We want to sell into car body shops, through the line builders who fit out their welding cells. They need a six-axis spot welding robot on its own pedestal that can work a heavy gun over roof, pillars and sills from one place beside the line. Plan for about 1,000 a year. It carries 120 kg in all, with the load's centre up to 500 mm from the wrist centre; a typical gun with built-in transformer is about 80 kg of that. From the turning axis to the wrist centre it must reach at least 2.2 m. It has to swing through at least 270° and bend its wrist 100° either way. I need 90°/s or better on the three main axes and 130°/s on the wrist axes, and it must come back to a weld spot within 1 mm.

It gets a metre square of floor. Fixture clamps stand all round it, so the robot's foot must be at least 1.2 m up. The riggers' crane takes 3 t, and robot, pedestal and gun go up together. Guns bolt to an ISO 9409-1-125-6-M10 face. The cabinet supplies 200 V three-phase by plug-in cables to the back of the base. The cell brings its own gun hoses, so leave places to fix them. Expect weld spatter, dust and three shifts. ISO 10218-1 applies, and if the control fails at full swing, the machine itself has to catch the swing. Site fitters should be able to change a motor or the cables within a shift.

Price it in the middle of the market: cost matters, but a stopped line costs the customer more. We have the usual machine builder's shop, with machining, gear cutting, sheet metal, welding, moulding and paint. Outside we can use foundries, forges, heat treaters, grinders, extruders and the drive and bearing makers.

# The design

**What 120 kg asks of each joint**

1. **Load cases.** I budget 110 kg for the wrist, 160 kg for elbow housing, its motors and forearm, and 170 kg for the lower arm.
   - Wrist: 120 × 9.81 × 0.5 = 589 N m on J4 and J5.
   - Elbow, forearm level: payload 2.1, wrist 1.35 and housing about 0.15, together 3.6 kN m.
   - Shoulder, lower arm leaning 75°: 390 kg × 9.81 × 0.92 m = 3.5 kN m, plus about 0.65 for the arm itself, so about 4.2 kN m.

2. **Link lengths.** The shoulder lies 270 mm out from J1, the lower arm is 950 long, and the wrist centre lies 1,300 ahead of the elbow and 270 above it. Reach is 270 + 950 sin 75° + √(1300² + 270²) = 2,515 mm.

**Keeping weight off the elbow**

3. **A parallelogram drives the forearm.** The simpler choice is a J3 drive at the elbow. Motor and reducer weigh about 89 kg, which adds 0.8 kN m at the shoulder, and J3 would hold 3.6 of its 3.8 kN m. With the drive at the shoulder, a 480 mm crank and a link rod turn the forearm, and the crank's tail carries three steel slabs. These weigh about 113 kg at 0.67 m and give back 0.74 kN m. The price is that J2 and J3 must stay within 70° of each other.

4. **Springs balance the lower arm.** Unaided, 4.2 kN m exceeds J2's rating. A counterweight doing the springs' work at 0.7 m would weigh about 450 kg. Two cans with nested springs give 2 × 6.6 kN × 0.235 m = 3.1 kN m at full lean, leaving about 1.1 for the motor. The most it has to hold is about 1.3, near 50° of lean.

5. **Two equal drives face each other in the turret's cheeks.** The right one turns the lower arm and the left one the crank. A crossed roller bearing, 115 × 240 × 28, joins the two hubs, so the cheeks bend together. A shim picked in 0.05 steps takes up the machining tolerances.

**A slim wrist that keeps its motors out of the spatter**

6. **The wrist motors sit behind the elbow.** At the wrist, three motors of 12.3 kg would add 0.47 kN m at J3 and stand among the sparks. Instead three concentric shafts run through a closed forearm 228 across, which matches the J4 reducer's 226 flange. With 9 mm of wall the forearm sees 3.2 kN m / 326 cm³ = 10 MPa.

7. **The reducers sit at the joints.** J5 and J6 pass through mitre pairs and spur gears under the side covers, and only then through 41:1 and 57:1 reducers. Gear play is thus divided by the ratio. Six M12 hold the wrist on J4 by friction: 6 × 50 kN × 0.1 × 0.062 m = 1,860 N m against a peak of 1,600. A torque wrench's scatter can take a fifth off that, leaving 1,490, so before release the screws need tightening by angle, or J4 a lower peak.

| Axis | Needed | Rated torque | Reducer rating | Speed |
|---|---|---|---|---|
| J1 | acceleration | 3,600 N m | 4,900 | 100°/s |
| J2 | 1,300 N m | 3,816 | 4,900 | 110°/s |
| J3 | 2,900 N m | 3,816 | 4,900 | 100°/s |
| J4 | 589 N m | 640 | 680 | 210°/s |
| J5 | 589 N m | 656 | 784 | 150°/s |
| J6 | 412 N m with 120 kg 350 mm off its axis | 412 | 412 | 210°/s |

J2 is the fastest motor: 110/6 × 159 = 2,915 rpm of its 3,000.

**Swinging, and being caught**

8. **J1 is hollow.** The motor stands beside the axis and drives a 72-tooth gear round a fixed cable tube, then a 50:1 reducer whose own bearings carry the robot. A solid reducer would push the harness outside, into the fixture.

9. **Soft steel cups catch the swing.** I estimate 2,400 kg m² at full reach, so 100°/s brings ½ × 2,400 × 1.75² = 3.7 kJ. A cup folds at 68 kN over 60 mm and takes 4.1 kJ, then is replaced. Rubber takes only about 100 J. J2 and J3 have rubber buffers, so at speed they depend on controller limits, the cabinet's monitor and brakes.

**Standing above the clamps**

10. **The pedestal is a welded tube.** It is 750 across with a 15 mm wall. An overhang of 10 kN m turns its top by 0.025 mrad, or under 0.1 mm at 3 m. The floor plate is 880 square, and the robot's foot stands 1,355 up.

**Cables that can be changed with their plugs on**

11. **The harness** takes a free turn in the base and climbs the tube. With 1.5 m between clips, ±150° twists it by 100° a metre. It then loops to the lower arm, runs inside it and enters the elbow from below. Three receptacles of different sizes prevent wrong connections at the base. Turret, lower arm, elbow housing and forearm have tapped seats for the gun's hoses.

**Making it, at 1,000 a year**

- Turret, lower arm, crank, link rod and head: ductile iron sand castings, cored where hollow. Base and motor plates: cast iron. Mating faces carry machining stock, and walls have draft.
- Elbow housing, forearm and wrist housing: A356 castings, because their mass acts at long levers.
- Pedestal: S235 plate and rolled tube, with the mounting faces machined after welding.
- Spur gears: 16MnCr5, hobbed, hardened and flank-ground outside. Each mesh has a nominal 0.24 mm of play.
- Shafts, pins and sleeves: turned C45 and 42CrMo4.
- Motor caps: moulded PC-ABS V0. Turret covers: laser-cut sheet.
- Bought: motors with brakes and safety-rated absolute coders, reducers, bearings, seals, mitre gears, connectors and hoist rings.

**Assembly**

1. Weld the pedestal and bolt it to the floor plate. Fit the base with its connector box, then the stop bar and cups.
2. Fit the cable tube, J1 reducer and turret. Both rings of screws go in from above.
3. Join crank and lower arm on the hub bearing, sling them between the cheeks, and push in reducers, motor plates and motors from outside.
4. Fit link rod, elbow housing, counterweights and balancers. A press holds each balancer's springs down while the piston's nut goes on.
5. Fit forearm, J4 reducer, the shafts from outside to inside, the gear case lid and the wrist motors.
6. Build up the wrist, lay the harness, grease, set the zeros and mount the gun.

For service, the shoulder motors pull straight out, and the J1 motor leaves rearward under the hubs. Each takes its brake along, so lower arm and crank first need locks to the turret, for 1.3 and 2.9 kN m, and the gun needs a stand. A dead motor can't drive to a pin's hole, so the locks must hold in any pose. Slotted panels let the leads go with their plugs on.

**Check against the brief**

The model that follows lacks what is still to be worked out: a stronger J6 drive, a spreader frame and a pose for the lift, locks for lower arm and crank, and a stand for the gun. These hold up its release.

- 120 kg at 500 mm: not shown for J4 and J5. The load alone leaves them 51 and 67 N m, and the head's own weight must still be worked out against these. J6 holds it by calculation, but only with the load's centre within 350 mm of its axis; farther out is missed. Does the buyer have guns beyond that? The flange stands 240 mm ahead of the wrist centre, so a load before it lies at most √(500² − 240²) = 439 mm off the axis and asks 517 N m of J6. A stronger reducer of 74:1 brings 74 × 0.8 × 10 = 592, but in a larger head, whose weight must still be checked against J4's reserve. The castings and the reducers' main bearings are to be tested; I estimate 45 MPa at the elbow housing's tail.
- Reach 2.2 m: met, 2,515 mm.
- Roof, pillars and sills from one place: not shown. The wrist centre gets down to 1,355 + 1,060 + 950 cos 75° − 1,328 = 1,333 mm above the floor, and the gun must reach the sills from there. We need the buyer's body, line height and guns to work out the poses.
- Swing 270° and wrist 100°: met, 300° and ±120°.
- Speeds of 90 and 130°/s: met, 100°/s on the slowest main axis and 150°/s on the slowest wrist axis.
- Return within 1 mm: to be tested.
- Floor of 1,000 mm square and foot 1,200 mm up: met, 880 mm square and 1,355 mm.
- 3 t: met on weight, with a 2,450 kg budget. Detail weights may add 5%. The turret's four M20 eye threads are pulled sideways in such a lift, so the robot comes with four swivel hoist rings, each rated 2 t for side pull; two can carry all 2.6 t. They come off after the lift, and the model leaves them off: the stop bar's top is only 440 − (296 + 82) = 62 mm below their middle, so a hanging ring could strike it as J1 swings. Their seats are 54 mm across and take bases of up to 50, which an eye bolt's 42 would hold off the face. The lifting points are to be tested. The lift itself is missed until two things are worked out: a spreader frame, of up to 0.4 t with slings and rings, that leads the slings clear of the shoulder motors, and a lifting pose that hangs level. Its centre of gravity must lie below the rings, which sit 1,355 + 440 = 1,795 mm up.
- Gun face, 200 V supply and hose seats: met, with six M10 on a 125 mm circle, three receptacles at the back of the base, and tapped seats from turret to forearm.
- Spatter, dust and three shifts: seals and covers are to be tested. The fatigue of castings and springs and the life of gears, bearings and reducers must first be worked out for the buyer's welding cycle.
- Catching a full swing: with the motor's power cut, 4.1 kJ against 3.7 by calculation, to be tested. The cups alone would miss a swing that the motor still drives: at rated torque it adds 3.6 kN m × 0.06 / 0.31 = 0.7 kJ. With its 24-tooth pinion it can also reach 3,000 × 6 / (50 × 72 / 24) = 120°/s, thus 3.7 × 1.2² = 5.3 kJ. Against its peak, 9.0 kN m, a cup would have to fold over 5.3 / (68 − 9.0 / 0.31) = 0.14 m, and cups 1.5 times as long as that cost more than the 30° of swing in hand. So the cabinet holds a safety-rated monitor, apart from the motion control. It reads the motors' coders and cuts the power as soon as rated torque could no longer stop the turret short of a cup. At 100°/s that is 1.75² / (2 × 3.6 / 2.4) = 1.0 rad, or 58°, before it. In the 0.1 s that I allow for the cut, the turret may reach 120°/s and use up 12°. To be back at 100°/s it then needs (120² − 100²) / (2 × 46) = 48°/s², thus 2.0 kN m or 13 N m at the motor, and the same motor's brake has to hold 2,900 / 159 = 18 N m on J3. Delay and brake are to be tested. ISO 10218-1 is to be assessed with the cabinet.
- Changes within a shift: missed for the motors that bear weight, until the locks for lower arm and crank and the gun's stand are worked out. The rest is to be tested.
- Price and 1,000 a year: not costed, and the shop's hours aren't planned yet. Both are due before release.

Weak spots: J4 has only 51 N m in hand, and the wrist's own imbalance takes some of it. J2 and J3 have no full-speed mechanical catch. The monitor that guards J1 also watches them and the angle between them, set so that the brakes stop them short of the buffers; the stopping distances are to be tested with 120 kg. Moving slowly, they keep their full range, which the sills need. The hub bearing needs inspection after a cup has folded. The reducers' bolt rings must be agreed with their maker. Gears must not be fitted before their flanks are ground.

design.py (build123d, millimetres) builds the pieces and their assembly, and ends with product, the parts list, where each made piece names the folder of its shop programs. Its other words: bodies: what moves as one, the first standing still; joins: how the copies of a body hold; joints: a tree, each at 0 in the pose drawn; stops: copies that meet at the end of a range; loops: pins that close a linkage; couples: gears, screws, belts and cables; springs: their two ends; cables: drawn only; order: each copy with the way it comes from, and how far; show: about six seconds of the product at work; stands: false if it is held, hung or bolted down; mounted: what a wall, door or bench holds; yearly: how many are made in a year; spec: the ratings, loads, sizes and flows of such a product; drives: what moves each axis; tools: tool points with their payload. Part 1 of 6:

FILE: design.py
"""Six-axis spot welding robot with a parallelogram arm, 120 kg payload, on a pedestal."""
import math
from bisect import bisect
from functools import cache
from itertools import accumulate

from build123d import *


# Axes
J2_OUT, J2_UP = 270, 1060  # the shoulder, from the middle of the foot
ARM, TAIL = 950, 480  # long and short side of the parallelogram
RISE, FORE, HAND = 270, 1300, 240  # elbow to the forearm's line, on to the wrist centre, on to the flange
FACING = -90  # the base's front
POSE = {"J1": 30, "J2": -17, "J3": 32, "J4": 82, "J5": 42, "J6": 105}
LIMITS = {"J1": (-150, 150), "J2": (-65, 75), "J3": (-30, 105), "J4": (-240, 240), "J5": (-120, 120), "J6": (-360, 360)}
STOPS = {"J1": (-153, 153), "J2": (-67, 77), "J3": (-32, 107)}  # here the cups and buffers are met

# Shop practice
DRAFT, STOCK, LEAD, EDGE = 1.5, 4, 0.8, 0.5  # draft, machining stock, lead-in of a seat, broken edge
TIGHT, SEAT_FIT, RING_FIT = 0.04, 0.02, 0.01  # fits of a pressed pin or bush, a bearing ring and a small one
EASY, EASY_LARGE, FREE_FIT = 0.04, 0.12, 0.3  # a spigot is so much under size
SHORT = 0.5  # a pin ends so far inside the stack that its end screw clamps
PORT_THREAD = 10  # of a grease nipple's or plug's M6 hole
MARK_D, MARK_DEEP = 4, 3  # two such dimples, one on each side of a joint, line up at its zero
PLAIN_WASHERS = {10: (10.5, 20, 2), 12: (13, 24, 2.5)}  # ISO 7089, 300 HV
PITCH = {3: 0.5, 4: 0.7, 5: 0.8, 6: 1, 8: 1.25, 10: 1.5, 12: 1.75, 16: 2, 20: 2.5}
CLEAR = {3: 3.4, 4: 4.5, 5: 5.5, 6: 6.6, 8: 9, 10: 11, 12: 14, 16: 17.5, 20: 22}
SIDES = (-1, 1)  # right, left
BIG_KEY, KEY, LOW_KEY = (10, 8, 40, 5), (6, 6, 18, 3.5), (6, 4, 18, 2)  # DIN 6885: width, height, length, depth in the shaft

# Bearings and seals: bore, outside, width
HUB_BEARING, ELBOW_BEARING, ROD_BEARING = (115, 240, 28), (60, 110, 23.75), (40, 68, 19)
TAPERS = {ELBOW_BEARING: ("30212", 22, 19), ROD_BEARING: ("32008", 19, 14.5)}  # ISO 355: number, width of the cone and of the cup
OUTER_BEARING, MIDDLE_BEARING, MITRE_BEARING, NEEDLE_BEARING = (50, 80, 16), (35, 62, 14), (35, 55, 10), (22, 28, 16)
WRIST_BEARING, IDLER_BEARING, HEAD_BEARING = (20, 42, 12), (20, 42, 16), (120, 150, 16)
TUBE_SEAL, ELBOW_SEAL, J4_SEAL, HEAD_SEAL = (90, 110, 12), (70, 90, 10), (60, 80, 8), (120, 140, 7)
EYE_BUSH, ROD_BUSH, THRUST_WASHER = (30, 38, 40), (25, 32, 25), (22, 35, 1.9)
ELBOW_SHIM, ROD_SHIM, SHIELD_T = (90, 110, 0.5), (40, 50, 1), 0.3  # DIN 988; the elbow's are picked to preload its rollers, the rod's back the shields
MITRE_SHIM = (35, 45, 1.5)  # DIN 988; it and the front thrust washer are picked to set the two mitre pairs' mesh
CIRCLIPS = {35: (33, 1.6, 1.5, 3.9, 5.6, 5), 50: (47, 2.15, 2, 5.1, 6.9, 6.3)}  # DIN 471: groove, its width, thickness, back, lugs, gap
LID_CIRCLIP = (65, 2.15, 2, 5.5, 7.3, 18)  # DIN 472 for a 62 bore, likewise
WRIST_CIRCLIP = (44.5, 1.85, 1.75, 4.1, 5.9, 12)  # DIN 472 for a 42 bore, likewise
O_RING, O_RING_GROOVE = (276, 3.55), (278.4, 209.6, 214.4)  # ISO 3601: bore, cord; the groove's root, from, to

# Harness clamps
MAIN_BUNDLE, ARM_BUNDLE, CLIP_W, CLIP_T, CLIP_LEGS, CLIP_REACH = 50, 30, 20, 3, 2, 11
BRACKET, BRACKET_HOLES, BRACKET_TAP = (100, 50, 6, 40), [(32, 10), (32, 30)], (10, 88)  # EN 10056 angle: legs, wall, length; x, y; y, z
BUNDLE_OFF, BASE_CLIP_X, LOOP_CLIP, ARM_CLIP_AT, ELBOW_CLIP_X, BUSH_Z = 12, -220, (50, -114), (125, -79, 162), -60, (92, 119, 123)

# Stops
BUFFER_D, BUFFER_L, PAD_L, BUFFER_STUD = 50, 35, 15, 14
BUFFER_SEATS = {("J2", 1): ((425, 0, 885), 25), ("J3", 1): ((347, 158, 1296), -73)}  # axis, end of its range: the seat on the turret, its tilt
BUFFER_SEATS |= {("J2", 0): ((280, -56, 845), -65), ("J3", 0): ((280, 63, 845), -65)}
NOSE_LUG, HEEL, LUG_HALF = [(-34, 0), (28, 0, 6), (76, 86), (-4, 86)], [(-27, 0, 5), (88, 0), (88, 125), (-27, 45, 20)], 28  # from the buffer's face
CHEEK_POST, PEG, PEG_END = [(-95, -90), (28, -30, 8), (28, 0, 3), (-75, 0)], (56, 50), 178
J1_DOG, STOP_BAR, STOP_BAR_AT = (348, 25), (60, 82, 220), (320, 296)  # reach, half width; width, height, length; radius, seat
BAR_FOOT, BAR_GRIP, BAR_MITRE, STOP_BAR_SCREWS, BAR_DOWEL, BAR_DOWEL_Y = 30, 14, 21, (-94, -62, 62, 94), (20, 50), 25
# The turret's dog folds a soft steel cup, which is then renewed: 68 kN over 60 takes 4.1 kJ, and a full overrun of J1 brings 3.7 kJ.
# That puts 21 kN m on the reducer, which bears five times its rating in an emergency stop
CUP_D, CUP_L, CUP_WALL, CUP_FLOOR = 46, 90, 2.6, 6
CRANK_PAD, KEEL_PADS = (392, 63), (621, 105)  # x, y on the lower arm: they stop the parallelogram 19 degrees from flat

# Threads for eye bolts, for the turret's swivel hoist rings, and for the brackets of the cell's hose pack
BASE_EYES, TURRET_EYES, EYE_SEAT = (333, 4), [(0, 272, 440), (317, 220, 440)], 54
TURRET_SEATS, ARM_PAD, ARM_SEATS, ROOF_SEATS, TUBE_SEATS = [(-90, 560), (-30, 560)], (430, 150, 110, 44), (400, 460), (60, 90), (812, (75, 105))

# Pedestal
FLOOR_SIDE, FLOOR_T, ANCHOR_D, ANCHOR_SPAN = 880, 50, 24, 800
FOOT_SIDE, FOOT_T, FOOT_CORNER, FOOT_HOLE, FOOT_BOLT = 800, 30, 110, 660, (330, 270)
COLUMN_D, COLUMN_WALL, COLUMN_H = 750, 15, 1235
TOP_SIDE, TOP_T, TOP_CORNER, TOP_HOLE = 880, 40, 90, 500
FACED, BASE_DOWEL, BASE_DOWEL_AT = 5, (16, 40), (330, 200)  # foot and top are faced so much after welding, flat within 0.2
BASE_SLOT = (BASE_DOWEL[0] + EASY, 18, BASE_DOWEL[1] / 2 + 2)  # for the second dowel, in line with the first: width, length, depth
PLATE_EDGE, FLOOR_CORNER = 1, 3  # chamfer round the flame-cut plates, radius of the floor plate's corners
STAND_H = FLOOR_T + FOOT_T + COLUMN_H + TOP_T

# Base: z from the foot, x to the front
BASE_ROWS = [(0, 700, 45), (270, 640, 200)]  # height, side, corner radius
BASE_WALL, BASE_SOLE, BASE_TOP, BASE_BOLT, BASE_NICHE = 14, 36, 298, (312, 235), 58
BASE_COLLAR = (580, 536, 324)  # outside, inside, top
BASE_PAD = (-354, 304, 208, 100)  # the connector box's face: x, width, height, height of its middle
BASE_WINDOW = 110
BOX_W, BOX_H, BOX_WALL, BOX_DEEP, BOX_PLATE = 250, 150, 5, 90, 3  # an EN 10219 hollow section between a flange and a plate
BOX_LIP, GASKET_T, BOX_GAP, SHEET = 20, 2, 1.7, 2
SOCKETS = {  # shell, place, nut, and the pins' diameter, ring and count; no plug fits another's shell
    "Signal": (40, (-84, 30), 48, [(1, 0, 1), (1, 4.5, 6), (1, 9, 12), (1, 13.5, 18)]),
    "Power": (56, (-5, 30), 65, [(3.6, 19, 12), (1.6, 8, 6)]), "Wrist": (50, (80, 30), 58, [(3, 17, 12), (1.6, 7, 6)])}
SOCKET_THREAD = 8  # beyond the plate
SOCKET_NUTS = {"Signal": "Receptacle nut", "Power": "Power receptacle nut", "Wrist": "Wrist receptacle nut"}
BASE_EARTH, BOX_EARTH, LUG_T, LUG_L = (82, -20), (0, -50), 1.7, 18
BASE_ROOF = BASE_ROWS[1][0] - 2
BOARD, BOARD_HOLES, BOARD_AT, STANDOFF, STANDOFF_HOLE = (70, 44, 1.6), (62, 36), (-60, -40), 8, 4.2
BOARD_TERMINAL = 22
BATTERY, BATTERY_HOLES, BATTERY_AT = (70, 62, 20), 50, (60, -38)
DRAIN_R, DRAIN_Z, FITTING_L, FITTING_GAP = 65, 200, 19, 0.5  # old grease leaves J1 at its lowest place, by a hose to the left wall

# J1 drive
J1_SEAT, J1_CARRIER = 295, (390, 138, 425)  # the carrier's outside, bore and top
J1_CASE, J1_FLANGE = (440, 315, 420), (520, 340, 380)  # diameter, from, to
J1_CARRIER_BOLTS, J1_SINK, J1_GEAR_BOLTS = (165, 12), 17, (60, 6)  # radius, count
J1_END_BOLTS, J1_SIDE_BOLTS = (-25, -15, -5, 5, 15, 25, *range(135, 226, 10)), (*range(75, 106, 10), *range(255, 286, 10))  # between and beside the turret's walls
J1_RING, J1_RING_Z = (243, J1_END_BOLTS + J1_SIDE_BOLTS), 492
J1_MODULE, J1_WHEEL, J1_PINION, J1_REDUCER = 3, 72, 24, 50
J1_GEAR_Z, J1_GEAR_W, J1_GEAR_BORE, J1_MOTOR_Z = 448, 22, 102, 506
J1_MOTOR_X = J1_MODULE * (J1_WHEEL + J1_PINION) / 2
# The largest receptacle passes the cable tube beside the other leads.
CABLE_TUBE, TUBE_FLANGE, TUBE_FLANGE_BOLTS = (90, 82, 277, 520), (122, 5), (53, 4)  # outside, bore, from, to; outside, thickness
TUBE_RELIEF = 0.5  # the tube seats on its flange alone, and its spigot ends so far above the floor of the base's bore

# Turret: the base's frame, turned by J1
DRUM_D, DRUM_ROOM, DRUM_Z, DRUM_RIM, DECK_Z, DRUM_ROOF = 550, 452, 330, 494, 502, 478
BOX_HALF, TURRET_WALL, FRONT_BULGE, LEDGE_X, LEDGE_Z, LAND_W = 212, 20, 36, 290, 860, 170
TURRET_SIDE = [(-165, 470, 8), (345, 470, 14), (380, LEDGE_Z, 16), (170, LEDGE_Z, 8), (170, 1130, 8), (0, 1130, 30), (0, 810, 60), (-165, 590, 40)]
CHEEK_R, CHEEK_RING, CHEEK_IN, CHEEK_STEP, CHEEK_OUT = 205, 370, 135, 174, 222
LUG_UP, LUG_R, LUG_IN, LUG_OUT = 235, 42, 185, 237
EAR_IN, EAR_OUT, EAR_AT, EAR_SPAN, STOP_T, STOP_GRIP, STOP_SCREWS = 170, 252, 48, 36, 12, 4, 24
STOP_R = (EAR_IN + CHEEK_R) / 2 - 1
COVER_Y, COVER_T = 216, 3
HATCH, PANEL = (250, 745, 130, 130), (85, 680, 120, 240)  # x, z, width, height
COVER_RIM, GROMMET_D, GROMMET_UP, CABLE_SLOT = 12, 36, 74, 20  # the leads slip through the slot, so the panel comes off with their plugs on
DECK_TOP, DECK_PORTS = DECK_Z + 1, (160, (130, 230))  # grease inlet and vent
TURRET_GATE = (J1_DOG[0] - 40, 40, DRUM_Z + 2)  # a spot face under the dog takes the gate off: x, diameter, height
DOG = [(285, 384, 10), (345, 384, 10), (350, 520, 10), (285, 520, 10)]
CORNER_PAD, CORNER_PAD_W, SIDE_RIB, SIDE_RIB_T = (350, 500, 36, 52), 44, (205, 590, 44, 190), 3  # at the front's lower corners, and under each hatch: x, z, width, height
POST_POCKET, POST_POCKET_DEEP = (-14, -20, 48, 18), 8  # in the inner face of the J3 buffer's post

# Shoulder drives: distances along the axis from the middle plane
RV_CASE, RV_FLANGE, RV_CARRIER = (284, 136, 218), (325, 176, 206), (245, 84, 221)
RV_RING, RV_BOLTS, RV_SINK = (152, 16), (90, 9), 21
PLATE_IN, PLATE_RIM, PLATE_BOSS, MOTOR_Y, HUB_FACE = 224, 226, 268, 254, 130
PLATE_PORTS, SHOULDER_REDUCER, INPUT_L = (104, (90, 270)), 159, 87

# Motors: the flange's face is z = 0, the shaft points to -z
MAIN_MOTOR = dict(flange=176, thick=20, pilot=114.3, circle=200, screw=12, body=176, long=265, cap=50, shaft=35, shoulder=6, tip=10, key=BIG_KEY,
                  plugs=("Motor plug", "Main plug"))
WRIST_MOTOR = dict(flange=130, thick=12, pilot=110, circle=145, screw=8, body=126, long=215, cap=40, shaft=22, shoulder=17, tip=6, key=KEY,
                   plugs=("Motor plug", "Motor plug"))
SHAFT_L, PILOT_L, CAP_WALL, CAP_RIM, PLUG_BACK = 60, 5, 3, 4, (22, 66)
PLUGS = {"Motor plug": (24, 28, 32, 26), "Main plug": (40, 44, 42, 40)}  # thread, body, and where the cable leaves: up, sideways

# Lower arm: x along it, z to the rear. Rows: x, half width, front, back, fullness
ARM_ROWS = [(0, 127, -164, 164, 7), (118, 128, -158, 135, 6), (236, 129, -136, 115, 5), (354, 133, -118, 104, 4.5), (472, 145, -110, 99, 4.5),
            (590, 160, -105, 97, 4.5), (708, 175, -100, 95, 5), (826, 190, -96, 94, 6), (944, 199, -93, 93, 7)]
ARM_WALL, HUB_R, HUB_END, HUB_CORE = 16, 170, -26, 90
FORK_R, FORK_IN, FORK_OUT, CAN_PIN = 100, 141, 206, 800
HUB_NOTCH = [(-250, -250), (105, -250), (105, -128, 10), (165, -62, 90), (165, 250), (-250, 250)]  # room for the crank's hub
CRANK_SCOOP, SCOOP_Y = [(100, -48), (640, 148), (640, 240), (100, 240)], 20  # the crank folds into it
FORK_SLOT = [(1150, -145), (1150, 132), (416, 132), (842, -15, 12), (790, -145)]
ARM_WINDOW, FORK_WINDOW = (270, -58, 64), (-51, 110, 52)  # cable ways: x, y, diameter; z, width, height
ELBOW_SEAT, ELBOW_CAP, ELBOW_CAP_T, ELBOW_CAP_BOLTS = 166, 180, 14, (74, 6)

# Crank and counterweight: x forward from the shoulder, z up
CRANK_SIDE = [(0, 68, 10), (-545, 55, 60), (-780, 145, 14), (-790, -120, 30), (-720, -180, 30), (-570, -175, 30), (-470, -70, 80), (0, -95, 10)]
CRANK_POCKET = [(-175, 42, 22), (-425, 36, 22), (-425, -50, 22), (-175, -64, 22)]
CRANK_WEB = [(-540, 32, 14), (-759, 113, 14), (-768, -111, 20), (-711, -158, 20), (-580, -153, 20), (-528, -90, 20)]
CRANK_MID, CRANK_HALF, NECK_R, NECK_END, CRANK_R, CRANK_CORE = 63, 30, 128, -22, 155, 66
# A crossed roller bearing, RU178X, ties both hubs into one beam between the cheeks: its inner ring on the lower arm, its outer in the crank
HUB_INNER_BOLTS, HUB_OUTER_BOLTS, HUB_SINK = (69.5, tuple(range(5, 360, 30))), (108.5, 12), 8.6  # its M8 rings, and their counterbores
HUB_SHOULDER, HUB_ROOM, HUB_SEAT, HUB_SPIGOT = 161, 195, -24, -15  # the arm's and the crank's shoulder: diameters; the arm's, and its spigot's end: y
HUB_SHIM = 1  # picked in steps of 0.05, so that hubs and reducers fill the cheeks' span
HUB_FLOOR = HUB_SEAT + HUB_SHIM + HUB_BEARING[2]
WEIGHT_SIDE = [(-545, 55, 14), (-780, 145, 14), (-790, -120, 30), (-720, -180, 30), (-570, -175, 30), (-528, -80, 30)]
WEIGHT_T, WEIGHT_EDGE, WEIGHT_BOSS, WEIGHT_SEATS, WEIGHT_BOLTS = 75, 3, 50, (-26, 100), [(-715, 10), (-705, -105), (-605, -100)]
ROD_EYE_R, ROD_HALF, ROD_DEEP = 48, 22, 46
ROD_JOURNAL, ROD_SHOULDER, CRANK_COLLAR, CRANK_STEP, CRANK_FILLET = 48, 48, (64, 9), 14, 3
PIN_D, PIN_SHANK, PIN_COLLAR, PIN_STEP, PIN_JOURNAL, PIN_SHOULDER = 30, 30, 60, 16, 44, 38
PIN_SEAT, CRANK_SHANK, CRANK_CAP_Y = PIN_SHANK + 2, (50, 52), CRANK_MID + CRANK_HALF - 2
ROD_SEAT = ROD_JOURNAL / 2 - ROD_SHIM[2] - SHIELD_T - ROD_BEARING[2]
CONE_SPACER = (ROD_BEARING[0] + FREE_FIT, 46, 0.3)  # bore, outside, broken edge

# Balancers: z toward the upper pin, which is the origin
CAN_D, CAN_WALL, CAN_TOP, CAN_END, CAN_LID = 180, 6, -58, -508, 25
CAN_THREAD, CAN_Y = 170, LUG_OUT + PIN_STEP + PIN_JOURNAL / 2
EYE_W, EYE_T, EYE_NOSE, EYE_FOOT, EYE_THREAD = 70, 42, 35, 52, 30
# Both springs are of silicon-chrome wire, shot peened and preset, with ground ends; a full lean swings their stress by 430 and 460 MPa
OUTER_SPRING = dict(wire=13, outer=164, active_coils=8, free_length=510)
INNER_SPRING = dict(wire=11, outer=132, active_coils=10, free_length=510)  # wound the other way
SPRING_SPIGOT = INNER_SPRING["outer"] - 2 * INNER_SPRING["wire"] - 2
BALANCER_ROD, ROD_TOP, PISTON_T = 388, 39, 14  # the rod between its shoulders, and above them
ROD_FLATS, BUSH_SEAT, CAN_ROUND = (22, 2, 14), CAN_END + 10, 4  # for a spanner: across, from and to above the eye; they stay clear of the bush
SPANNER_PIN, SPANNER_PINS = (10, 12), (65, 4)  # holes in the head for a face spanner: diameter, depth; radius, count
VENT_D, VENTS = 12, (36, 4)  # air passes the piston here

# Elbow housing: x forward from the elbow, z up
HOUSE_HALF, HOUSE_TOP, HOUSE_BEVEL, HOUSE_WALL = 138, 400, 66, 13
HOUSE_FRONT, HOUSE_BACK, HOUSE_END, KEEL_TOP, HOOD_SKIRT = 20, -91, -518, 62, 36
KEEL_SIDE = [(-522, -36, 40), (-280, -36, 200), (-160, -43, 200), (-65, -43, 30), (5, -92, 64), (150, 60, 30), (150, 144, 16), (-60, 144, 5), (-60, KEEL_TOP, 5), (-522, KEEL_TOP, 8)]
HOUSE_INNER, HOUSE_PAD, LID_T, TOWER_END = -5, 214, 14, -209
LID_SEAT, LID_FLOOR, LID_SHOULDER = 7, 26, 57  # from the joint face to the bearing and to the tower's floor; the bore behind the bearing
LID_SCREWS = [(s * y, z) for s in SIDES for y, z in ((126, 215), (126, 320), (55, 388))]
SUMP_SCREWS, SUMP_GRIP, SUMP_Z = [(s * y, z) for s in SIDES for y, z in ((34, 77), (100, 77))], 7, 108  # sunk under the motors' flanges, and clear of the neck
LID_DOWELS = [(s * 125, 285) for s in SIDES]
KEEL_FLANGE = [(-510, 105), (-235, 90, 200), (-150, 66, 200), (-20, 66), (-20, HOUSE_HALF), (-510, HOUSE_HALF)]  # the tail's tension flanges
KEEL_FLANGE_SIDE = [(-520, 30), (-260, 30, 100), (-92, -8, 50), (-68, 35, 8), (0, 35), (0, 92), (-520, 92)]
TAIL_RELIEF = [(-250, KEEL_TOP + 5), (HOUSE_BACK, 28, 30), (HOUSE_BACK, KEEL_TOP + 5)]  # the tail runs into the gear case on this radius
# On each side a block, with a rib up the rear edge, carries the forearm's moment past the pinions' pockets. It lies above the fork's sweep.
# A level forearm with 120 kg puts 33 MPa on the pockets' walls, and 45 MPa on the tail's root.
NECK_BLOCK = [(-150, 55), (16, 111, 20), (16, 200, 20), (-62, 200, 20), (-62, 326, 20), (-150, 326)]
NECK_BLOCK_T, NECK_SLOPE, PINION_POCKET = 20, 35, 110
SIDE_PAD, SIDE_PAD_T, SIGHT_D, SIGHT_SCREWS = (-24, 267, 40, 92), 5, 20, (24, 76)  # x, z, width, height of the cover over the sight hole on the right
SIDE_SEATS, SIDE_BOSS = (58, 110), (20, 8)  # bosses round it for equipment: spacing; diameter, height
HOOD_REBATE = [(HOUSE_END - 20, HOOD_SKIRT - 7), (HOUSE_BACK, HOOD_SKIRT - 7, 10), (HOUSE_BACK, KEEL_TOP + 10), (HOUSE_END - 20, KEEL_TOP + 10)]
CASE_PORTS, RETAINERS = [(-35, 225), (-35, 300)], (52, 3)  # grease inlet and outlet; washers over the outer shaft's bearing
HOOD_SCREWS, HOOD_R, TAIL_CAP, TAIL_CAP_T = (-420, -320, -220), 10, 70, 8
HOOD_EDGE = 0.3  # the hood's cut edges are broken so much
WRIST_MODULE, WRIST_WHEEL, WRIST_PINION, WHEEL_W, PINION_L = 2, 100, 50, 18, 44
ACCESS_D, PULLER_D = 32, 10  # the retainers pass the J4 wheel here; threads between these holes, and in the J5 wheel, take a puller or jack screws
WRIST_MOTOR_Y = 67
WRIST_MOTOR_Z = RISE - math.sqrt((WRIST_MODULE * (WRIST_WHEEL + WRIST_PINION) / 2) ** 2 - WRIST_MOTOR_Y ** 2)

# Forearm and the shafts in it: x from the elbow
TUBE_D, TUBE_WALL, TUBE_END, TUBE_COLLAR, TUBE_PILOT, TUBE_BOLTS = 228, 9, 850, 244, 170, (98, 10)
J4_CASE, J4_FLANGE, J4_CARRIER, J4_RING = (182, 830, 850), (226, 850, 906), (160, 832, 915), (102, 12)
J4_BOLTS, J4_DOWEL_R, J4_REDUCER = (62, (60, 90, 120, 240, 270, 300)), 62, 40
OUTER_SHAFT, MIDDLE_SHAFT, INNER_SHAFT = (50, 40, -65, 890), (35, 27.4, -112, 988), (22, 0, -144, 1011)  # outside, bore, from, to
OUTER_KEYS, MIDDLE_KEYS, INNER_KEYS = (-40, 865), (-79, 976), (-129, 1000)
MIDDLE_SEAT = J4_CARRIER[2] - LID_SEAT  # the front of the middle shaft's ball bearing; a shoulder and a circlip hold it in the carrier
# A sleeve on the carrier holds a second ball bearing right behind the mitre
SLEEVE_D, SLEEVE_SPIGOT, SLEEVE_FLANGE, SLEEVE_BOLTS, SLEEVE_ROOM = 65, 4, (90, 6), (39, 4), (92, 14)  # the flange, and its room in the wrist housing: diameter, depth
# Two needle bearings lie in each end of the middle shaft, with grease in the relief between them. The inner shaft whirls at 3900 rpm and runs to 2055
NEEDLE_SPAN, NEEDLE_RELIEF = 160, 28.1
NEEDLE_ENDS = [(MIDDLE_SHAFT[2], MIDDLE_SHAFT[2] + NEEDLE_SPAN), (MIDDLE_SHAFT[3] - NEEDLE_SPAN, MIDDLE_SHAFT[3])]
NEEDLE_SEATS = [(z, z + NEEDLE_BEARING[2]) for z0, z1 in NEEDLE_ENDS for z in (z0, z1 - NEEDLE_BEARING[2])]
NEEDLE_RELIEFS = [(z0 + NEEDLE_BEARING[2], z1 - NEEDLE_BEARING[2]) for z0, z1 in NEEDLE_ENDS]
INNER_FIT, INNER_SHOULDER, END_PLAY = 0.005, 990, 0.1  # h5 under the needles
COUPLING, COUPLING_AT, SPIDER, JAWS = (55, 30, 18), -114, (27, 14), (17, 30)  # size 24: outside, hub, gap; bore, width; root radius, angle

# Wrist: x forward from its centre, y along J5
WRIST_BACK, WRIST_NECK, THROAT, WRIST_IN, WRIST_OUT, COVER_H = -390, 224, -200, 88, 130, 38
NOSE_R, CROSS_X, WRIST_WALL, WRIST_DRAFT, WRIST_SEAT = 114, -270, 16, 1.3, -228
WRIST_SIDE = [(-382, -58, 24), (-305, -NOSE_R, 50), (NOSE_R, -NOSE_R, NOSE_R), (NOSE_R, NOSE_R, NOSE_R), (-305, NOSE_R, 50), (-382, 58, 24)]
SIDE_RIM = NOSE_R - 12
SIDE_SCREWS = [(x, s * z) for s in SIDES for x, z in ((SIDE_RIM * math.cos(math.pi / 6), SIDE_RIM / 2), (0, SIDE_RIM), (-145, SIDE_RIM), (-290, SIDE_RIM), (-369, 42))]
SIDE_MODULE, SIDE_TEETH, IDLER_TEETH, SIDE_GEAR = 3, 33, 57, (124, 136, 152)  # hub, teeth from, to
BIG_MITRE, MITRE, MITRE_BACK = (3, 25), (2.5, 20), 68  # module, teeth; apex to hub's back
MITRES = {  # size, bore, key, front, back, hub, set screw
    "Middle shaft mitre": (BIG_MITRE, MIDDLE_SHAFT[0], LOW_KEY, 42, MITRE_BACK, 58, 58), "Large mitre": (BIG_MITRE, WRIST_BEARING[0], KEY, 30, MITRE_BACK, 32, 58),
    "Inner shaft mitre": (MITRE, WRIST_BEARING[0], KEY, 20, 40, 36, 35), "Small mitre": (MITRE, WRIST_BEARING[0], KEY, 20, MITRE_BACK, 32, 37)}
SIDE_PORTS = [(-345, 0), (-60, 55), (-60, -55)]  # grease inlet and outlets
PORT_SPOT, PORT_SEAT = 14, COVER_H - 2  # their spot faces
MITRE_PORT, J4_PORTS, HEAD_PORTS = (-250, 54), (878, (105, 285)), (24, 2)  # grease inlet and outlet
IDLER_SEAT, IDLER_HUB, IDLER_HUB_D, IDLER_SHOULDER = 20, 133, 56, 2
IDLER_CLIP, J6_CLIP, CLIP_LAND = IDLER_HUB + IDLER_BEARING[2], MITRE_BACK + WRIST_BEARING[2], 6  # faces that a circlip backs; the bore goes on so far
CARTRIDGE_D, CARTRIDGE_SEAT, CARTRIDGE_BOLTS, CROSS_START = 84, 84, (51, 6), 24
CROSS_KEYS, HEAD_BEARING_Y = (52, 138), 96
J5_CASE, J5_FLANGE, J5_CARRIER, J5_RING, J5_REDUCER = (160, 89, 106), (189, 106, 122), (125, 60, 134), (87, 16), 41
J5_BOLTS, J5_SINK = (46, tuple(22.5 + 45 * k for k in range(8))), 16
J5_ECCENTRIC = (36, 84, 106)  # on the reducer's input shaft, between its two bearings
HEAD_BARREL, HEAD_BACK, HEAD_D, HEAD_BORE, HEAD_CAP_T, HEAD_CAP_BOLTS = 156, -140, 140, 78, 14, (58, 4)
J6_CASE, J6_FLANGE, J6_CARRIER, J6_RING, J6_BOLTS, J6_REDUCER = (134, 140, 200), (162, 165, 185), (112, 142, 208), (74, 12), (30, 8), 57
HEAD_CONE, CONE_WALL = [(62, 85, 20), (J6_FLANGE[0] / 2 + 1, 130, 20)], 20  # round the reducer's room: radius, x, blend
FLANGE_D, FLANGE_BOLTS, FLANGE_PILOT, FLANGE_DOWEL = 160, (62.5, 6), 80, 10  # ISO 9409-1-125-6-M10
FLANGE_BACK, FLANGE_SINK, DOWEL_L = 204, 19, 24
DOWEL_SLOT = (FLANGE_DOWEL + EASY, 14, 15)  # in the wrist housing and the gun adapter: width, length, depth
ADAPTER_D, ADAPTER_T, GUN_BOLTS, GUN_PILOT = 240, 45, (100, (60, 90, 120, 240, 270, 300)), 80
GUN_AT, GUN_TILT = (-55, 0, 175), 27  # the gun stands askew on its bracket
GUN_LINE, GUN_TIP, GUN_STROKE = 400, 250, 80  # the electrodes' line, the fixed tip, the opening
GUN_INLETS = [(44, -20, 275), (16, 36, 275), (18, -40, 190), (18, 0, 190), (18, 40, 190)]  # weld current, valve, water in and out, air: diameter, y, z


# Sketches and features that many pieces share

ON_PLANE = (Align.CENTER, Align.CENTER, Align.MIN)
FLIP = Rot(180, 0, 0)


def aside(s, x, y, z):
    """A place y out on side s, its z axis pointing outward."""
    return Plane((x, s * y, z), x_dir=(1, 0, 0), z_dir=(0, s, 0)).location


def ahead(s, x, y=0, z=0):
    """A place whose z axis points forward (1) or back (-1)."""
    return Plane((x, y, z), x_dir=(0, 1, 0), z_dir=(s, 0, 0)).location


def ring(radius, count, z=0, start=0):
    """Places round a circle: evenly spaced, or at the listed angles."""
    angles = count if isinstance(count, tuple) else [start + 360 * k / count for k in range(count)]
    return [Rot(0, 0, a) * Pos(radius, 0, z) for a in angles]


def radial(radius, z, *angles):
    """Places on a cylinder, their z axes pointing outward."""
    return [p * Rot(0, 90, 0) for p in ring(radius, angles, z)]


def corners(w, h, z=0):
    return [Pos(i * w / 2, j * h / 2, z) for i in SIDES for j in SIDES]


def eight(a, b, z=0):
    return corners(2 * a, 2 * b, z) + corners(2 * b, 2 * a, z)


def outline(points, grow=0):
    """A face through anticlockwise corners (x, y, radius), larger all round by grow."""
    spots, arcs = [Vector(*p[:2]) for p in points], []
    for k, p in enumerate(points):
        u, v = (spots[k] - spots[k - 1]).normalized(), (spots[(k + 1) % len(spots)] - spots[k]).normalized()
        turn = math.atan2(u.cross(v).Z, u.dot(v))
        out = Vector((u + v).Y, -(u + v).X).normalized()
        at, hand = spots[k] + out * (grow / math.cos(turn / 2)), math.copysign(1, turn)
        r = max(p[2] + hand * grow, 2) if len(p) > 2 else 0
        back = r * math.tan(abs(turn) / 2)
        arcs.append((at - u * back, at - out * (hand * r * (1 / math.cos(turn / 2) - 1)), at + v * back))
    edges = []
    for before, arc in zip(arcs[-1:] + arcs, arcs):
        if (arc[0] - before[2]).length > 1e-5:
            edges.append(Edge.make_line(before[2], arc[0]))
        if (arc[2] - arc[0]).length > 1e-5:
            edges.append(Edge.make_three_point_arc(*arc))
    return Face(Wire(edges))


def oblong(x, y, w, h, r):
    return [(x + i * w / 2, y + j * h / 2, r) for i, j in ((-1, -1), (1, -1), (1, 1), (-1, 1))]


def octagon(side, corner):
    a, b = side / 2, side / 2 - corner
    return [(a, -b), (a, b), (b, a), (-b, a), (-a, b), (-a, -b), (-b, -a), (b, -a)]


def sector(inner, outer, middle, span):
    arcs = [Edge.make_circle(r, start_angle=middle - span / 2, end_angle=middle + span / 2) for r in (outer, inner)]
    return Face(Wire([arcs[0], Edge.make_line(arcs[0] @ 1, arcs[1] @ 1), arcs[1], Edge.make_line(arcs[1] @ 0, arcs[0] @ 0)]))


def slab(face, y0, y1, draft=0, edge=0):
    """A side view (x, z) drawn out from y0 to y1, with draft and a rounded far edge."""
    start, way = Plane.XZ.offset(-y0) * face, Vector(0, y1 - y0, 0)
    start = start if start.normal_at().dot(way) > 0 else -start
    solid = Solid.extrude_taper(start, way, draft) if draft else Solid.extrude(start, way)
    return solid.fillet(edge, solid.faces().sort_by(Axis((0, 0, 0), way))[-1].edges()) if edge else solid


def ridged(y0, y1, r):
    """What lies between two faces that lean in from the parting, z = 0, to y0 and y1 at a height of r."""
    lean = r * math.tan(math.radians(DRAFT))
    return Solid.extrude(Plane.YZ.offset(-r) * outline([(y0, -r), (y1, -r), (y1 + lean, 0), (y1, r), (y0, r), (y0 - lean, 0)]), (2 * r, 0, 0))


def stepped(start, outside, inside=(), edge=EDGE):
    """Half section of a turned piece from z = start. Each step is (diameter, up to z); edges are broken."""
    def run(steps):
        return [Vector(d / 2, z) for (d, to), since in zip(steps, [start] + [s[1] for s in steps]) for z in (since, to)]
    loop, points = run(outside) + run(inside or [(0, outside[-1][1])])[::-1], []
    for a, b, c in zip(loop[-1:] + loop, loop, loop[1:] + loop[:1]):
        size = min(edge, (b - a).length / 2.5, (c - b).length / 2.5)
        broken = edge and b.X > 0 and (b - a).cross(c - b).Z > 0
        points += [b + (a - b).normalized() * size, b + (c - b).normalized() * size] if broken else [b]
    return Plane.XZ * Face(Wire.make_polygon(points))


def half_section(*points):
    return Plane.XZ * Face(Wire.make_polygon(points))


def strip(points, r, t=SHEET):
    """The section of a bent sheet along its middle line."""
    with BuildSketch() as band:
        with BuildLine():
            FilletPolyline(*points, radius=r + t / 2)
            offset(amount=t / 2)
        make_face()
        for end, before in ((points[0], points[1]), (points[-1], points[-2])):
            with Locations(Pos(*end) * Rot(0, 0, math.degrees(math.atan2(end[1] - before[1], end[0] - before[0])))):
                Rectangle(t, 2 * t, align=(Align.MIN, Align.CENTER), mode=Mode.SUBTRACT)
    return band.sketch


def disc(d, z0, z1, mode=Mode.ADD):
    with Locations((0, 0, z0)):
        Cylinder(d / 2, z1 - z0, align=ON_PLANE, mode=mode)


def bore(d, z0, z1):
    disc(d, z0, z1, Mode.SUBTRACT)


def boss(d, z0, z1, mode=Mode.ADD, draft=2):
    """A cast round that is d across at z1 and grows toward z0."""
    with Locations((0, 0, z0)):
        Cone(d / 2 + (z1 - z0) * math.tan(math.radians(draft)), d / 2, z1 - z0, align=ON_PLANE, mode=mode)


def seat(d, z0, z1):
    """A bore with a lead-in at its mouth, z1."""
    add(Solid.revolve(half_section((0, z0), (d / 2, z0), (d / 2, z1 - LEAD), (d / 2 + LEAD, z1), (0, z1)), 360, Axis.Z), mode=Mode.SUBTRACT)


def tapped(d, depth):
    """A blind thread with its tap drill three pitches deeper."""
    r, core, end = d / 2, (d - PITCH[d]) / 2, -depth - 3 * PITCH[d]
    add(Solid.revolve(half_section((0, end), (core, end), (core, -depth), (r, -depth), (r, 0), (0, 0)), 360, Axis.Z), mode=Mode.SUBTRACT)


def sunk(d, grip, above, washer=False):
    """A clearance hole under a cap screw's seat, and the head's counterbore over it."""
    r, head = CLEAR[d] / 2, (1 if washer else 0.75) * d + 1
    add(Solid.revolve(half_section((0, -grip), (r, -grip), (r, 0), (head, 0), (head, above), (0, above)), 360, Axis.Z), mode=Mode.SUBTRACT)


def dowel_slot(size=DOWEL_SLOT):
    """A pilot or another dowel centres the piece and this dowel only clocks it, so it has room along the radius, x."""
    wide, long, deep = size
    slot = oblong(0, 0, long, wide, wide / 2)
    add(Solid.extrude(outline(slot), (0, 0, -deep)), mode=Mode.SUBTRACT)
    add(Solid.extrude_taper(-outline(slot, EDGE), (0, 0, -2 * EDGE), 45), mode=Mode.SUBTRACT)


def housed(bearing):
    """The seat of an outer ring."""
    return bearing[1] - SEAT_FIT


def floating(bearing):
    """The seat of an outer ring that may slide along it."""
    return bearing[1] + EASY_LARGE


def grease_port(wall):
    add(Solid.revolve(stepped(-wall - 1, [(6 - PITCH[6], -PORT_THREAD), (6, 0)], edge=0), 360, Axis.Z), mode=Mode.SUBTRACT)


# The works finds the zeros on a fixture between the base's dowels and the tool flange. In the field the marks give the motor's turn, and the coder the rest.
MARKS = {
    "Base": [Pos(0, -DRUM_D / 2 - 5, BASE_COLLAR[2])],
    "Turret": [aside(-1, 0, DRUM_D / 2, DRUM_Z + 7), *[ahead(1, J2_OUT + CHEEK_RING / 2, s * (CHEEK_IN + 7), J2_UP) for s in SIDES]],
    "Lower arm": [Pos(0, 11 - HUB_FACE, -HUB_R) * FLIP],
    "Crank": [ahead(1, CRANK_R - 2, HUB_FACE - 7)],
    "Forearm": radial(TUBE_D / 2, TUBE_END - 7, 90),
    "Wrist housing": [Pos(WRIST_BACK + 7, 0, WRIST_NECK / 2), ahead(1, NOSE_R + 1, WRIST_IN + 7)],
    "Head": [aside(1, J6_FLANGE[1] - 28, J6_FLANGE[0] / 2 + 1, 0)],
    "Tool flange": radial(FLANGE_D / 2, FLANGE_BACK + 7, 0),
}


def zero_marks(piece):
    with Locations(MARKS[piece]):
        bore(MARK_D, -MARK_DEEP, 1)


BUFFERS = {stop: Pos(at) * Rot(0, tilt, 0) for stop, (at, tilt) in BUFFER_SEATS.items()}


def struck(axis, end):
    """Where a buffer's face lies on the lower arm (J2) or the crank (J3) when it stops them."""
    link = Pos(J2_OUT, 0, J2_UP) * Rot(0, STOPS[axis][end] - 90 * (axis == "J2"), 0)
    return link.inverse() * BUFFERS[axis, end] * Pos(0, 0, BUFFER_L)


def pin_seat():
    """A pivot pin's socket, with the thread for its screw in the floor."""
    seat(PIN_D, -PIN_SEAT, 0)
    with Locations((0, 0, -PIN_SEAT)):
        tapped(10, 20)


def key_place(d, z, key):
    return Plane((d / 2 - key[3], 0, z), x_dir=(0, 0, 1), z_dir=(1, 0, 0)).location


def keyseat(d, z, key):
    w, h, long, _ = key
    extrude(key_place(d, z, key) * outline(oblong(0, 0, long, w, w / 2)), amount=h, mode=Mode.SUBTRACT)


def keyway_top(d, key):
    return d / 2 - key[3] + key[1] + 0.3


def keyway(d, z0, z1, key):
    with Locations((0, 0, z0)):
        Box(keyway_top(d, key), key[0], z1 - z0, align=(Align.MIN, Align.CENTER, Align.MIN), mode=Mode.SUBTRACT)


# The quench moves a flank by 0.05 at most. A gear grinding shop then takes off the stock, to ISO 1328 grade 6 and the thickness DIN 3967 c25.
# Milled centres, run-out and a cold start take up to 0.15 of a mesh's 0.24 of play; behind the reducers all of it is under 0.2 each way at the tool.
BACKLASH, FLANK_STOCK, MITRE_BACKLASH = 0.12, 0.06, 0.06  # off each finished tooth; on each hobbed flank; off a mitre's tooth


def flank(module, teeth, count, backlash=BACKLASH):
    """Radius and half angle of a 20 degree involute tooth, from root to tip."""
    pitch = module * teeth / 2
    base, root, tip = pitch * math.cos(math.radians(20)), pitch - 1.25 * module, pitch + module
    roll = lambda r: math.tan(a := math.acos(min(base / r, 1))) - a
    low = max(base, root)
    radii = [root] * (root < low) + [low + (tip - low) * k / (count - 1) for k in range(count)]
    return [(r, (math.pi * module / 2 - backlash) / (2 * pitch) + roll(pitch) - roll(r)) for r in radii]


def gear_face(module, teeth, z):
    """A spur gear's outline with a tooth on +x."""
    side, edges = flank(module, teeth, 3), []
    spot = lambda r, a: Vector(r * math.cos(a), r * math.sin(a), z)
    for k in range(teeth):
        at, step = 2 * math.pi * k / teeth, 2 * math.pi / teeth
        up, down = [spot(r, at - a) for r, a in side], [spot(r, at + a) for r, a in side[::-1]]
        edges += [Edge.make_line(*up[:2])] * (len(side) > 3) + [Edge.make_three_point_arc(*up[-3:]), Edge.make_line(up[-1], down[0]), Edge.make_three_point_arc(*down[:3])]
        edges += [Edge.make_line(*down[-2:])] * (len(side) > 3) + [Edge.make_line(down[-1], spot(side[0][0], at + step - side[0][1]))]
    return Face(Wire(edges))


def arm_section(x, half, front, back, n):
    """A full oval across x; both halves lean in from the parting."""
    edges, turns = [], [k * math.pi / 400 for k in range(401)]
    for high in (back, front):
        lean = abs(high) * math.tan(math.radians(DRAFT))
        rise = [math.sin(t) ** (2 / n) if 0 < k < 400 else 0 for k, t in enumerate(turns)]
        fine = [Vector(x, (half - lean * r) * math.copysign(abs(math.cos(t)) ** (2 / n), math.cos(t)), high * r) for t, r in zip(turns, rise)]
        run = [0, *accumulate((b - a).length for a, b in zip(fine, fine[1:]))]
        spots = [(bisect(run, s := run[-1] * k / 12) - 1, s) for k in range(1, 12)]
        points = [fine[0], *(fine[i] + (fine[i + 1] - fine[i]) * ((s - run[i]) / (run[i + 1] - run[i])) for i, s in spots), fine[-1]]
        ways = [Vector(0, -lean, way * high).normalized() * (run[-1] / 12) for way in (1, -1)]
        edges.append(Edge.make_spline(points, ways, parameters=list(range(13)), scale=False))
    return Face(Wire(edges))


# Pedestal

def floor_outline():
    return outline(oblong(0, 0, FLOOR_SIDE, FLOOR_SIDE, FLOOR_CORNER))


def make_floor_plate():
    with BuildPart() as plate:
        extrude(floor_outline(), amount=FLOOR_T)
        chamfer(plate.faces().filter_by(Plane.XY).edges(), PLATE_EDGE)
        with Locations(eight(*FOOT_BOLT)):
            bore(20, 0, FLOOR_T)
        with Locations(corners(ANCHOR_SPAN, ANCHOR_SPAN)):  # floor anchors
            bore(ANCHOR_D, 0, FLOOR_T)
    return plate.part


def make_pedestal_foot():
    with BuildPart() as foot:
        extrude(outline(octagon(FOOT_SIDE, FOOT_CORNER)), amount=FOOT_T)
        chamfer(foot.faces().filter_by(Plane.XY).edges(), PLATE_EDGE)
        bore(FOOT_HOLE, 0, FOOT_T)
        with Locations(eight(*FOOT_BOLT)):
            bore(CLEAR[20], 0, FOOT_T)
    return foot.part


def make_pedestal_tube():
    with BuildPart() as tube:
        disc(COLUMN_D, 0, COLUMN_H)
        bore(COLUMN_D - 2 * COLUMN_WALL, 0, COLUMN_H)
    return tube.part


def base_dowels(z=0):
    return [Pos(s * BASE_DOWEL_AT[0], s * BASE_DOWEL_AT[1], z) for s in SIDES]


def make_pedestal_top():
    with BuildPart() as top:
        extrude(outline(octagon(TOP_SIDE, TOP_CORNER)), amount=TOP_T)
        chamfer(top.faces().filter_by(Plane.XY).edges(), PLATE_EDGE)
        bore(TOP_HOLE, 0, TOP_T)
        with Locations(eight(*BASE_BOLT)):
            bore(20, 0, TOP_T)
        with Locations(base_dowels(TOP_T)):
            bore(BASE_DOWEL[0], -BASE_DOWEL[1] / 2, 0)
    return top.part


# Castings: each is drawn as cast, with its stock, and then machined

# The dog meets a cup's rim at its inner edge, which starts the fold, and stands square to it halfway through the stroke.
DOG_TURN, DOG_SKEW = math.radians(180 - STOPS["J1"][1]), math.radians(180 - STOPS["J1"][1] - BAR_MITRE)
BAR_HALF = (STOP_BAR_AT[0] * math.sin(DOG_TURN) - J1_DOG[1] - CUP_L * math.cos(DOG_SKEW) - (CUP_D / 2 - EDGE) * math.sin(DOG_SKEW)) / math.cos(DOG_TURN)
BAR_PLACE = Pos(-STOP_BAR_AT[0], 0, STOP_BAR_AT[1])
BAR_ENDS = [Pos(0, s * BAR_HALF) * Rot(0, 0, -s * BAR_MITRE) * aside(s, 0, 0, STOP_BAR[1] - CUP_D / 2) for s in SIDES]
BAR_POST = [(i * STOP_BAR[0] / 2, j * (BAR_HALF - i * STOP_BAR[0] / 2 * math.tan(math.radians(BAR_MITRE)))) for i, j in ((-1, -1), (1, -1), (1, 1), (-1, 1))]


def bar_screws(z=0):
    return [Pos(0, y, z) for y in STOP_BAR_SCREWS]


def bar_dowels(z=0):
    return [Pos(0, s * BAR_DOWEL_Y, z) for s in SIDES]


@cache
def base_casting():
    (_, side0, r0), (high, side1, r1) = BASE_ROWS
    pad_x, pad_w, pad_h, pad_z = BASE_PAD
    outer, inner, rim = BASE_COLLAR
    plan = lambda z, side, r, grow=0: Pos(0, 0, z) * outline(oblong(0, 0, side, side, r), grow)
    with BuildPart() as room:
        loft([plan(-STOCK, side0, r0, -BASE_WALL), plan(BASE_ROOF, side1, r1, -BASE_WALL - 2)], ruled=True)
        add(Solid.make_cone(inner / 2 + 2 * high, inner / 2, high + 2, Plane.XY.offset(-STOCK)), mode=Mode.INTERSECT)
        with Locations(eight(*BASE_BOLT)):
            boss(BASE_NICHE + 2 * BASE_WALL + 6, -2 * STOCK, high, Mode.SUBTRACT, DRAFT)
    with BuildPart() as base:
        loft([plan(-STOCK, side0, r0), plan(high, side1, r1)], ruled=True)
        fillet(base.edges().group_by(Axis.Z)[-1], 16)
        boss(outer, high - 10, rim, draft=8)
        fillet(base.edges().group_by(Axis.Z)[-1], 6)
        extrude(Pos(0, 0, -STOCK) * outline(oblong(pad_x + 30, 0, 71, pad_w, 6)), amount=pad_z + pad_h / 2, taper=1.1)
        extrude(Pos(0, 0, pad_z) * outline(oblong(-STOP_BAR_AT[0], 0, STOP_BAR[0] + 10, STOP_BAR[2] + 20, 8)), amount=STOP_BAR_AT[1] + STOCK - pad_z, taper=DRAFT)
        with Locations(FLIP):
            boss(inner, -rim - 1, -BASE_TOP, Mode.SUBTRACT)
        for side in ring(0, 4, BASE_SOLE + 2):  # niches for the foot screws
            for s in SIDES:
                niche = oblong(BASE_BOLT[0] + BASE_NICHE / 2, s * BASE_BOLT[1], 2 * BASE_NICHE, BASE_NICHE, 22)
                extrude(side * outline(niche), amount=high - BASE_SOLE, taper=-DRAFT, mode=Mode.SUBTRACT)
        with Locations(ahead(-1, pad_x, 0, pad_z)):
            bore(BASE_WINDOW, -50, 10)
        add(room.part, mode=Mode.SUBTRACT)
    return base.part


BASE_BRACKET = Pos(BASE_CLIP_X, 0, BASE_ROOF) * FLIP * Rot(0, 0, -90) * Pos(MAIN_BUNDLE / 2 + CLIP_T, -BRACKET_TAP[0])

DECK_BRACKET = Pos(0, 0, DECK_TOP) * Rot(0, 0, 180) * Pos(BUNDLE_OFF + MAIN_BUNDLE / 2 + CLIP_T, MAIN_BUNDLE / 2 + CLIP_REACH - BRACKET_TAP[0])
LOOP_BRACKET = Pos(*LOOP_CLIP, DECK_TOP) * Rot(0, 0, -90) * Pos(ARM_BUNDLE / 2 + CLIP_T, -BRACKET_TAP[0])
WALL_SLOPE = (BASE_ROWS[0][1] - BASE_ROWS[1][1]) / 2 / (BASE_ROWS[1][0] + STOCK)
DRAIN = aside(1, 0, BASE_ROWS[0][1] / 2 - WALL_SLOPE * (DRAIN_Z + STOCK), DRAIN_Z) * Rot(math.degrees(math.atan(WALL_SLOPE)), 0, 0)
DRAIN_ENDS = [Pos(0, DRAIN_R, BASE_ROOF) * FLIP, DRAIN * Pos(0, 0, -BASE_WALL - 1.5) * FLIP]
DOWEL_LINE = math.degrees(math.atan2(BASE_DOWEL_AT[1], BASE_DOWEL_AT[0]))


def bracket_screws(place, z=0):
    return [place * Pos(*at, z) for at in BRACKET_HOLES]


def box_screws(z=0):
    return corners(BOX_W + BOX_LIP, BOX_H + BOX_LIP, z) + ring((BOX_H + BOX_LIP) / 2, 2, z, 90)


def make_base():
    pad_x, pad_w, pad_h, pad_z = BASE_PAD
    with BuildPart() as base:
        add(base_casting())
        split(bisect_by=Plane.XY)
        split(bisect_by=Plane.YZ.offset(pad_x))
        seat(J1_CARRIER[0], J1_SEAT, BASE_TOP)
        seat(CABLE_TUBE[0], CABLE_TUBE[2], J1_SEAT)
        bore(CABLE_TUBE[1], BASE_ROWS[1][0] - 10, J1_SEAT)
        with Locations(ring(*J1_CARRIER_BOLTS)):
            bore(16, BASE_ROOF, J1_SEAT)
        with Locations(eight(*BASE_BOLT, BASE_SOLE)):
            sunk(20, BASE_SOLE, STOCK)
        with Locations(ahead(-1, pad_x, 0, pad_z)):
            with Locations(*box_screws(), Pos(*BASE_EARTH)):
                tapped(6, 13)
        with Locations(ring(*TUBE_FLANGE_BOLTS, J1_SEAT) + bracket_screws(BASE_BRACKET)):
            tapped(6, 13)
        extrude(BAR_PLACE * outline(oblong(-6, 0, STOP_BAR[0] + 14, STOP_BAR[2] + 40, 10)), amount=STOP_BAR[1], mode=Mode.SUBTRACT)
        with Locations([BAR_PLACE * p for p in bar_screws()]):
            tapped(16, 35)
        with Locations([BAR_PLACE * p for p in bar_dowels()]):
            bore(BAR_DOWEL[0], -BAR_DOWEL[1] / 2, 0)
        with Locations(ring(*BASE_EYES, BASE_ROWS[1][0], 45)):
            tapped(12, 22)
        with Locations(base_dowels()[0]):
            bore(BASE_SLOT[0], 0, BASE_SLOT[2])
        with Locations(base_dowels()[1] * Rot(0, 0, DOWEL_LINE) * FLIP):
            dowel_slot(BASE_SLOT)
        with Locations(DRAIN_ENDS):
            bore(6, BASE_ROOF - J1_SEAT, 0)
        zero_marks("Base")
    return base.part


def cover_screws(cover):
    return corners(cover[2] - 2 * COVER_RIM, cover[3] - 2 * COVER_RIM)


def stop_places(s):
    return [aside(s, J2_OUT, EAR_OUT, J2_UP) * Rot(0, 0, -s * 90 + way * EAR_AT) for way in SIDES]


def stop_screws(z=0):
    return ring(STOP_R, (-STOP_SCREWS / 2, STOP_SCREWS / 2), z)
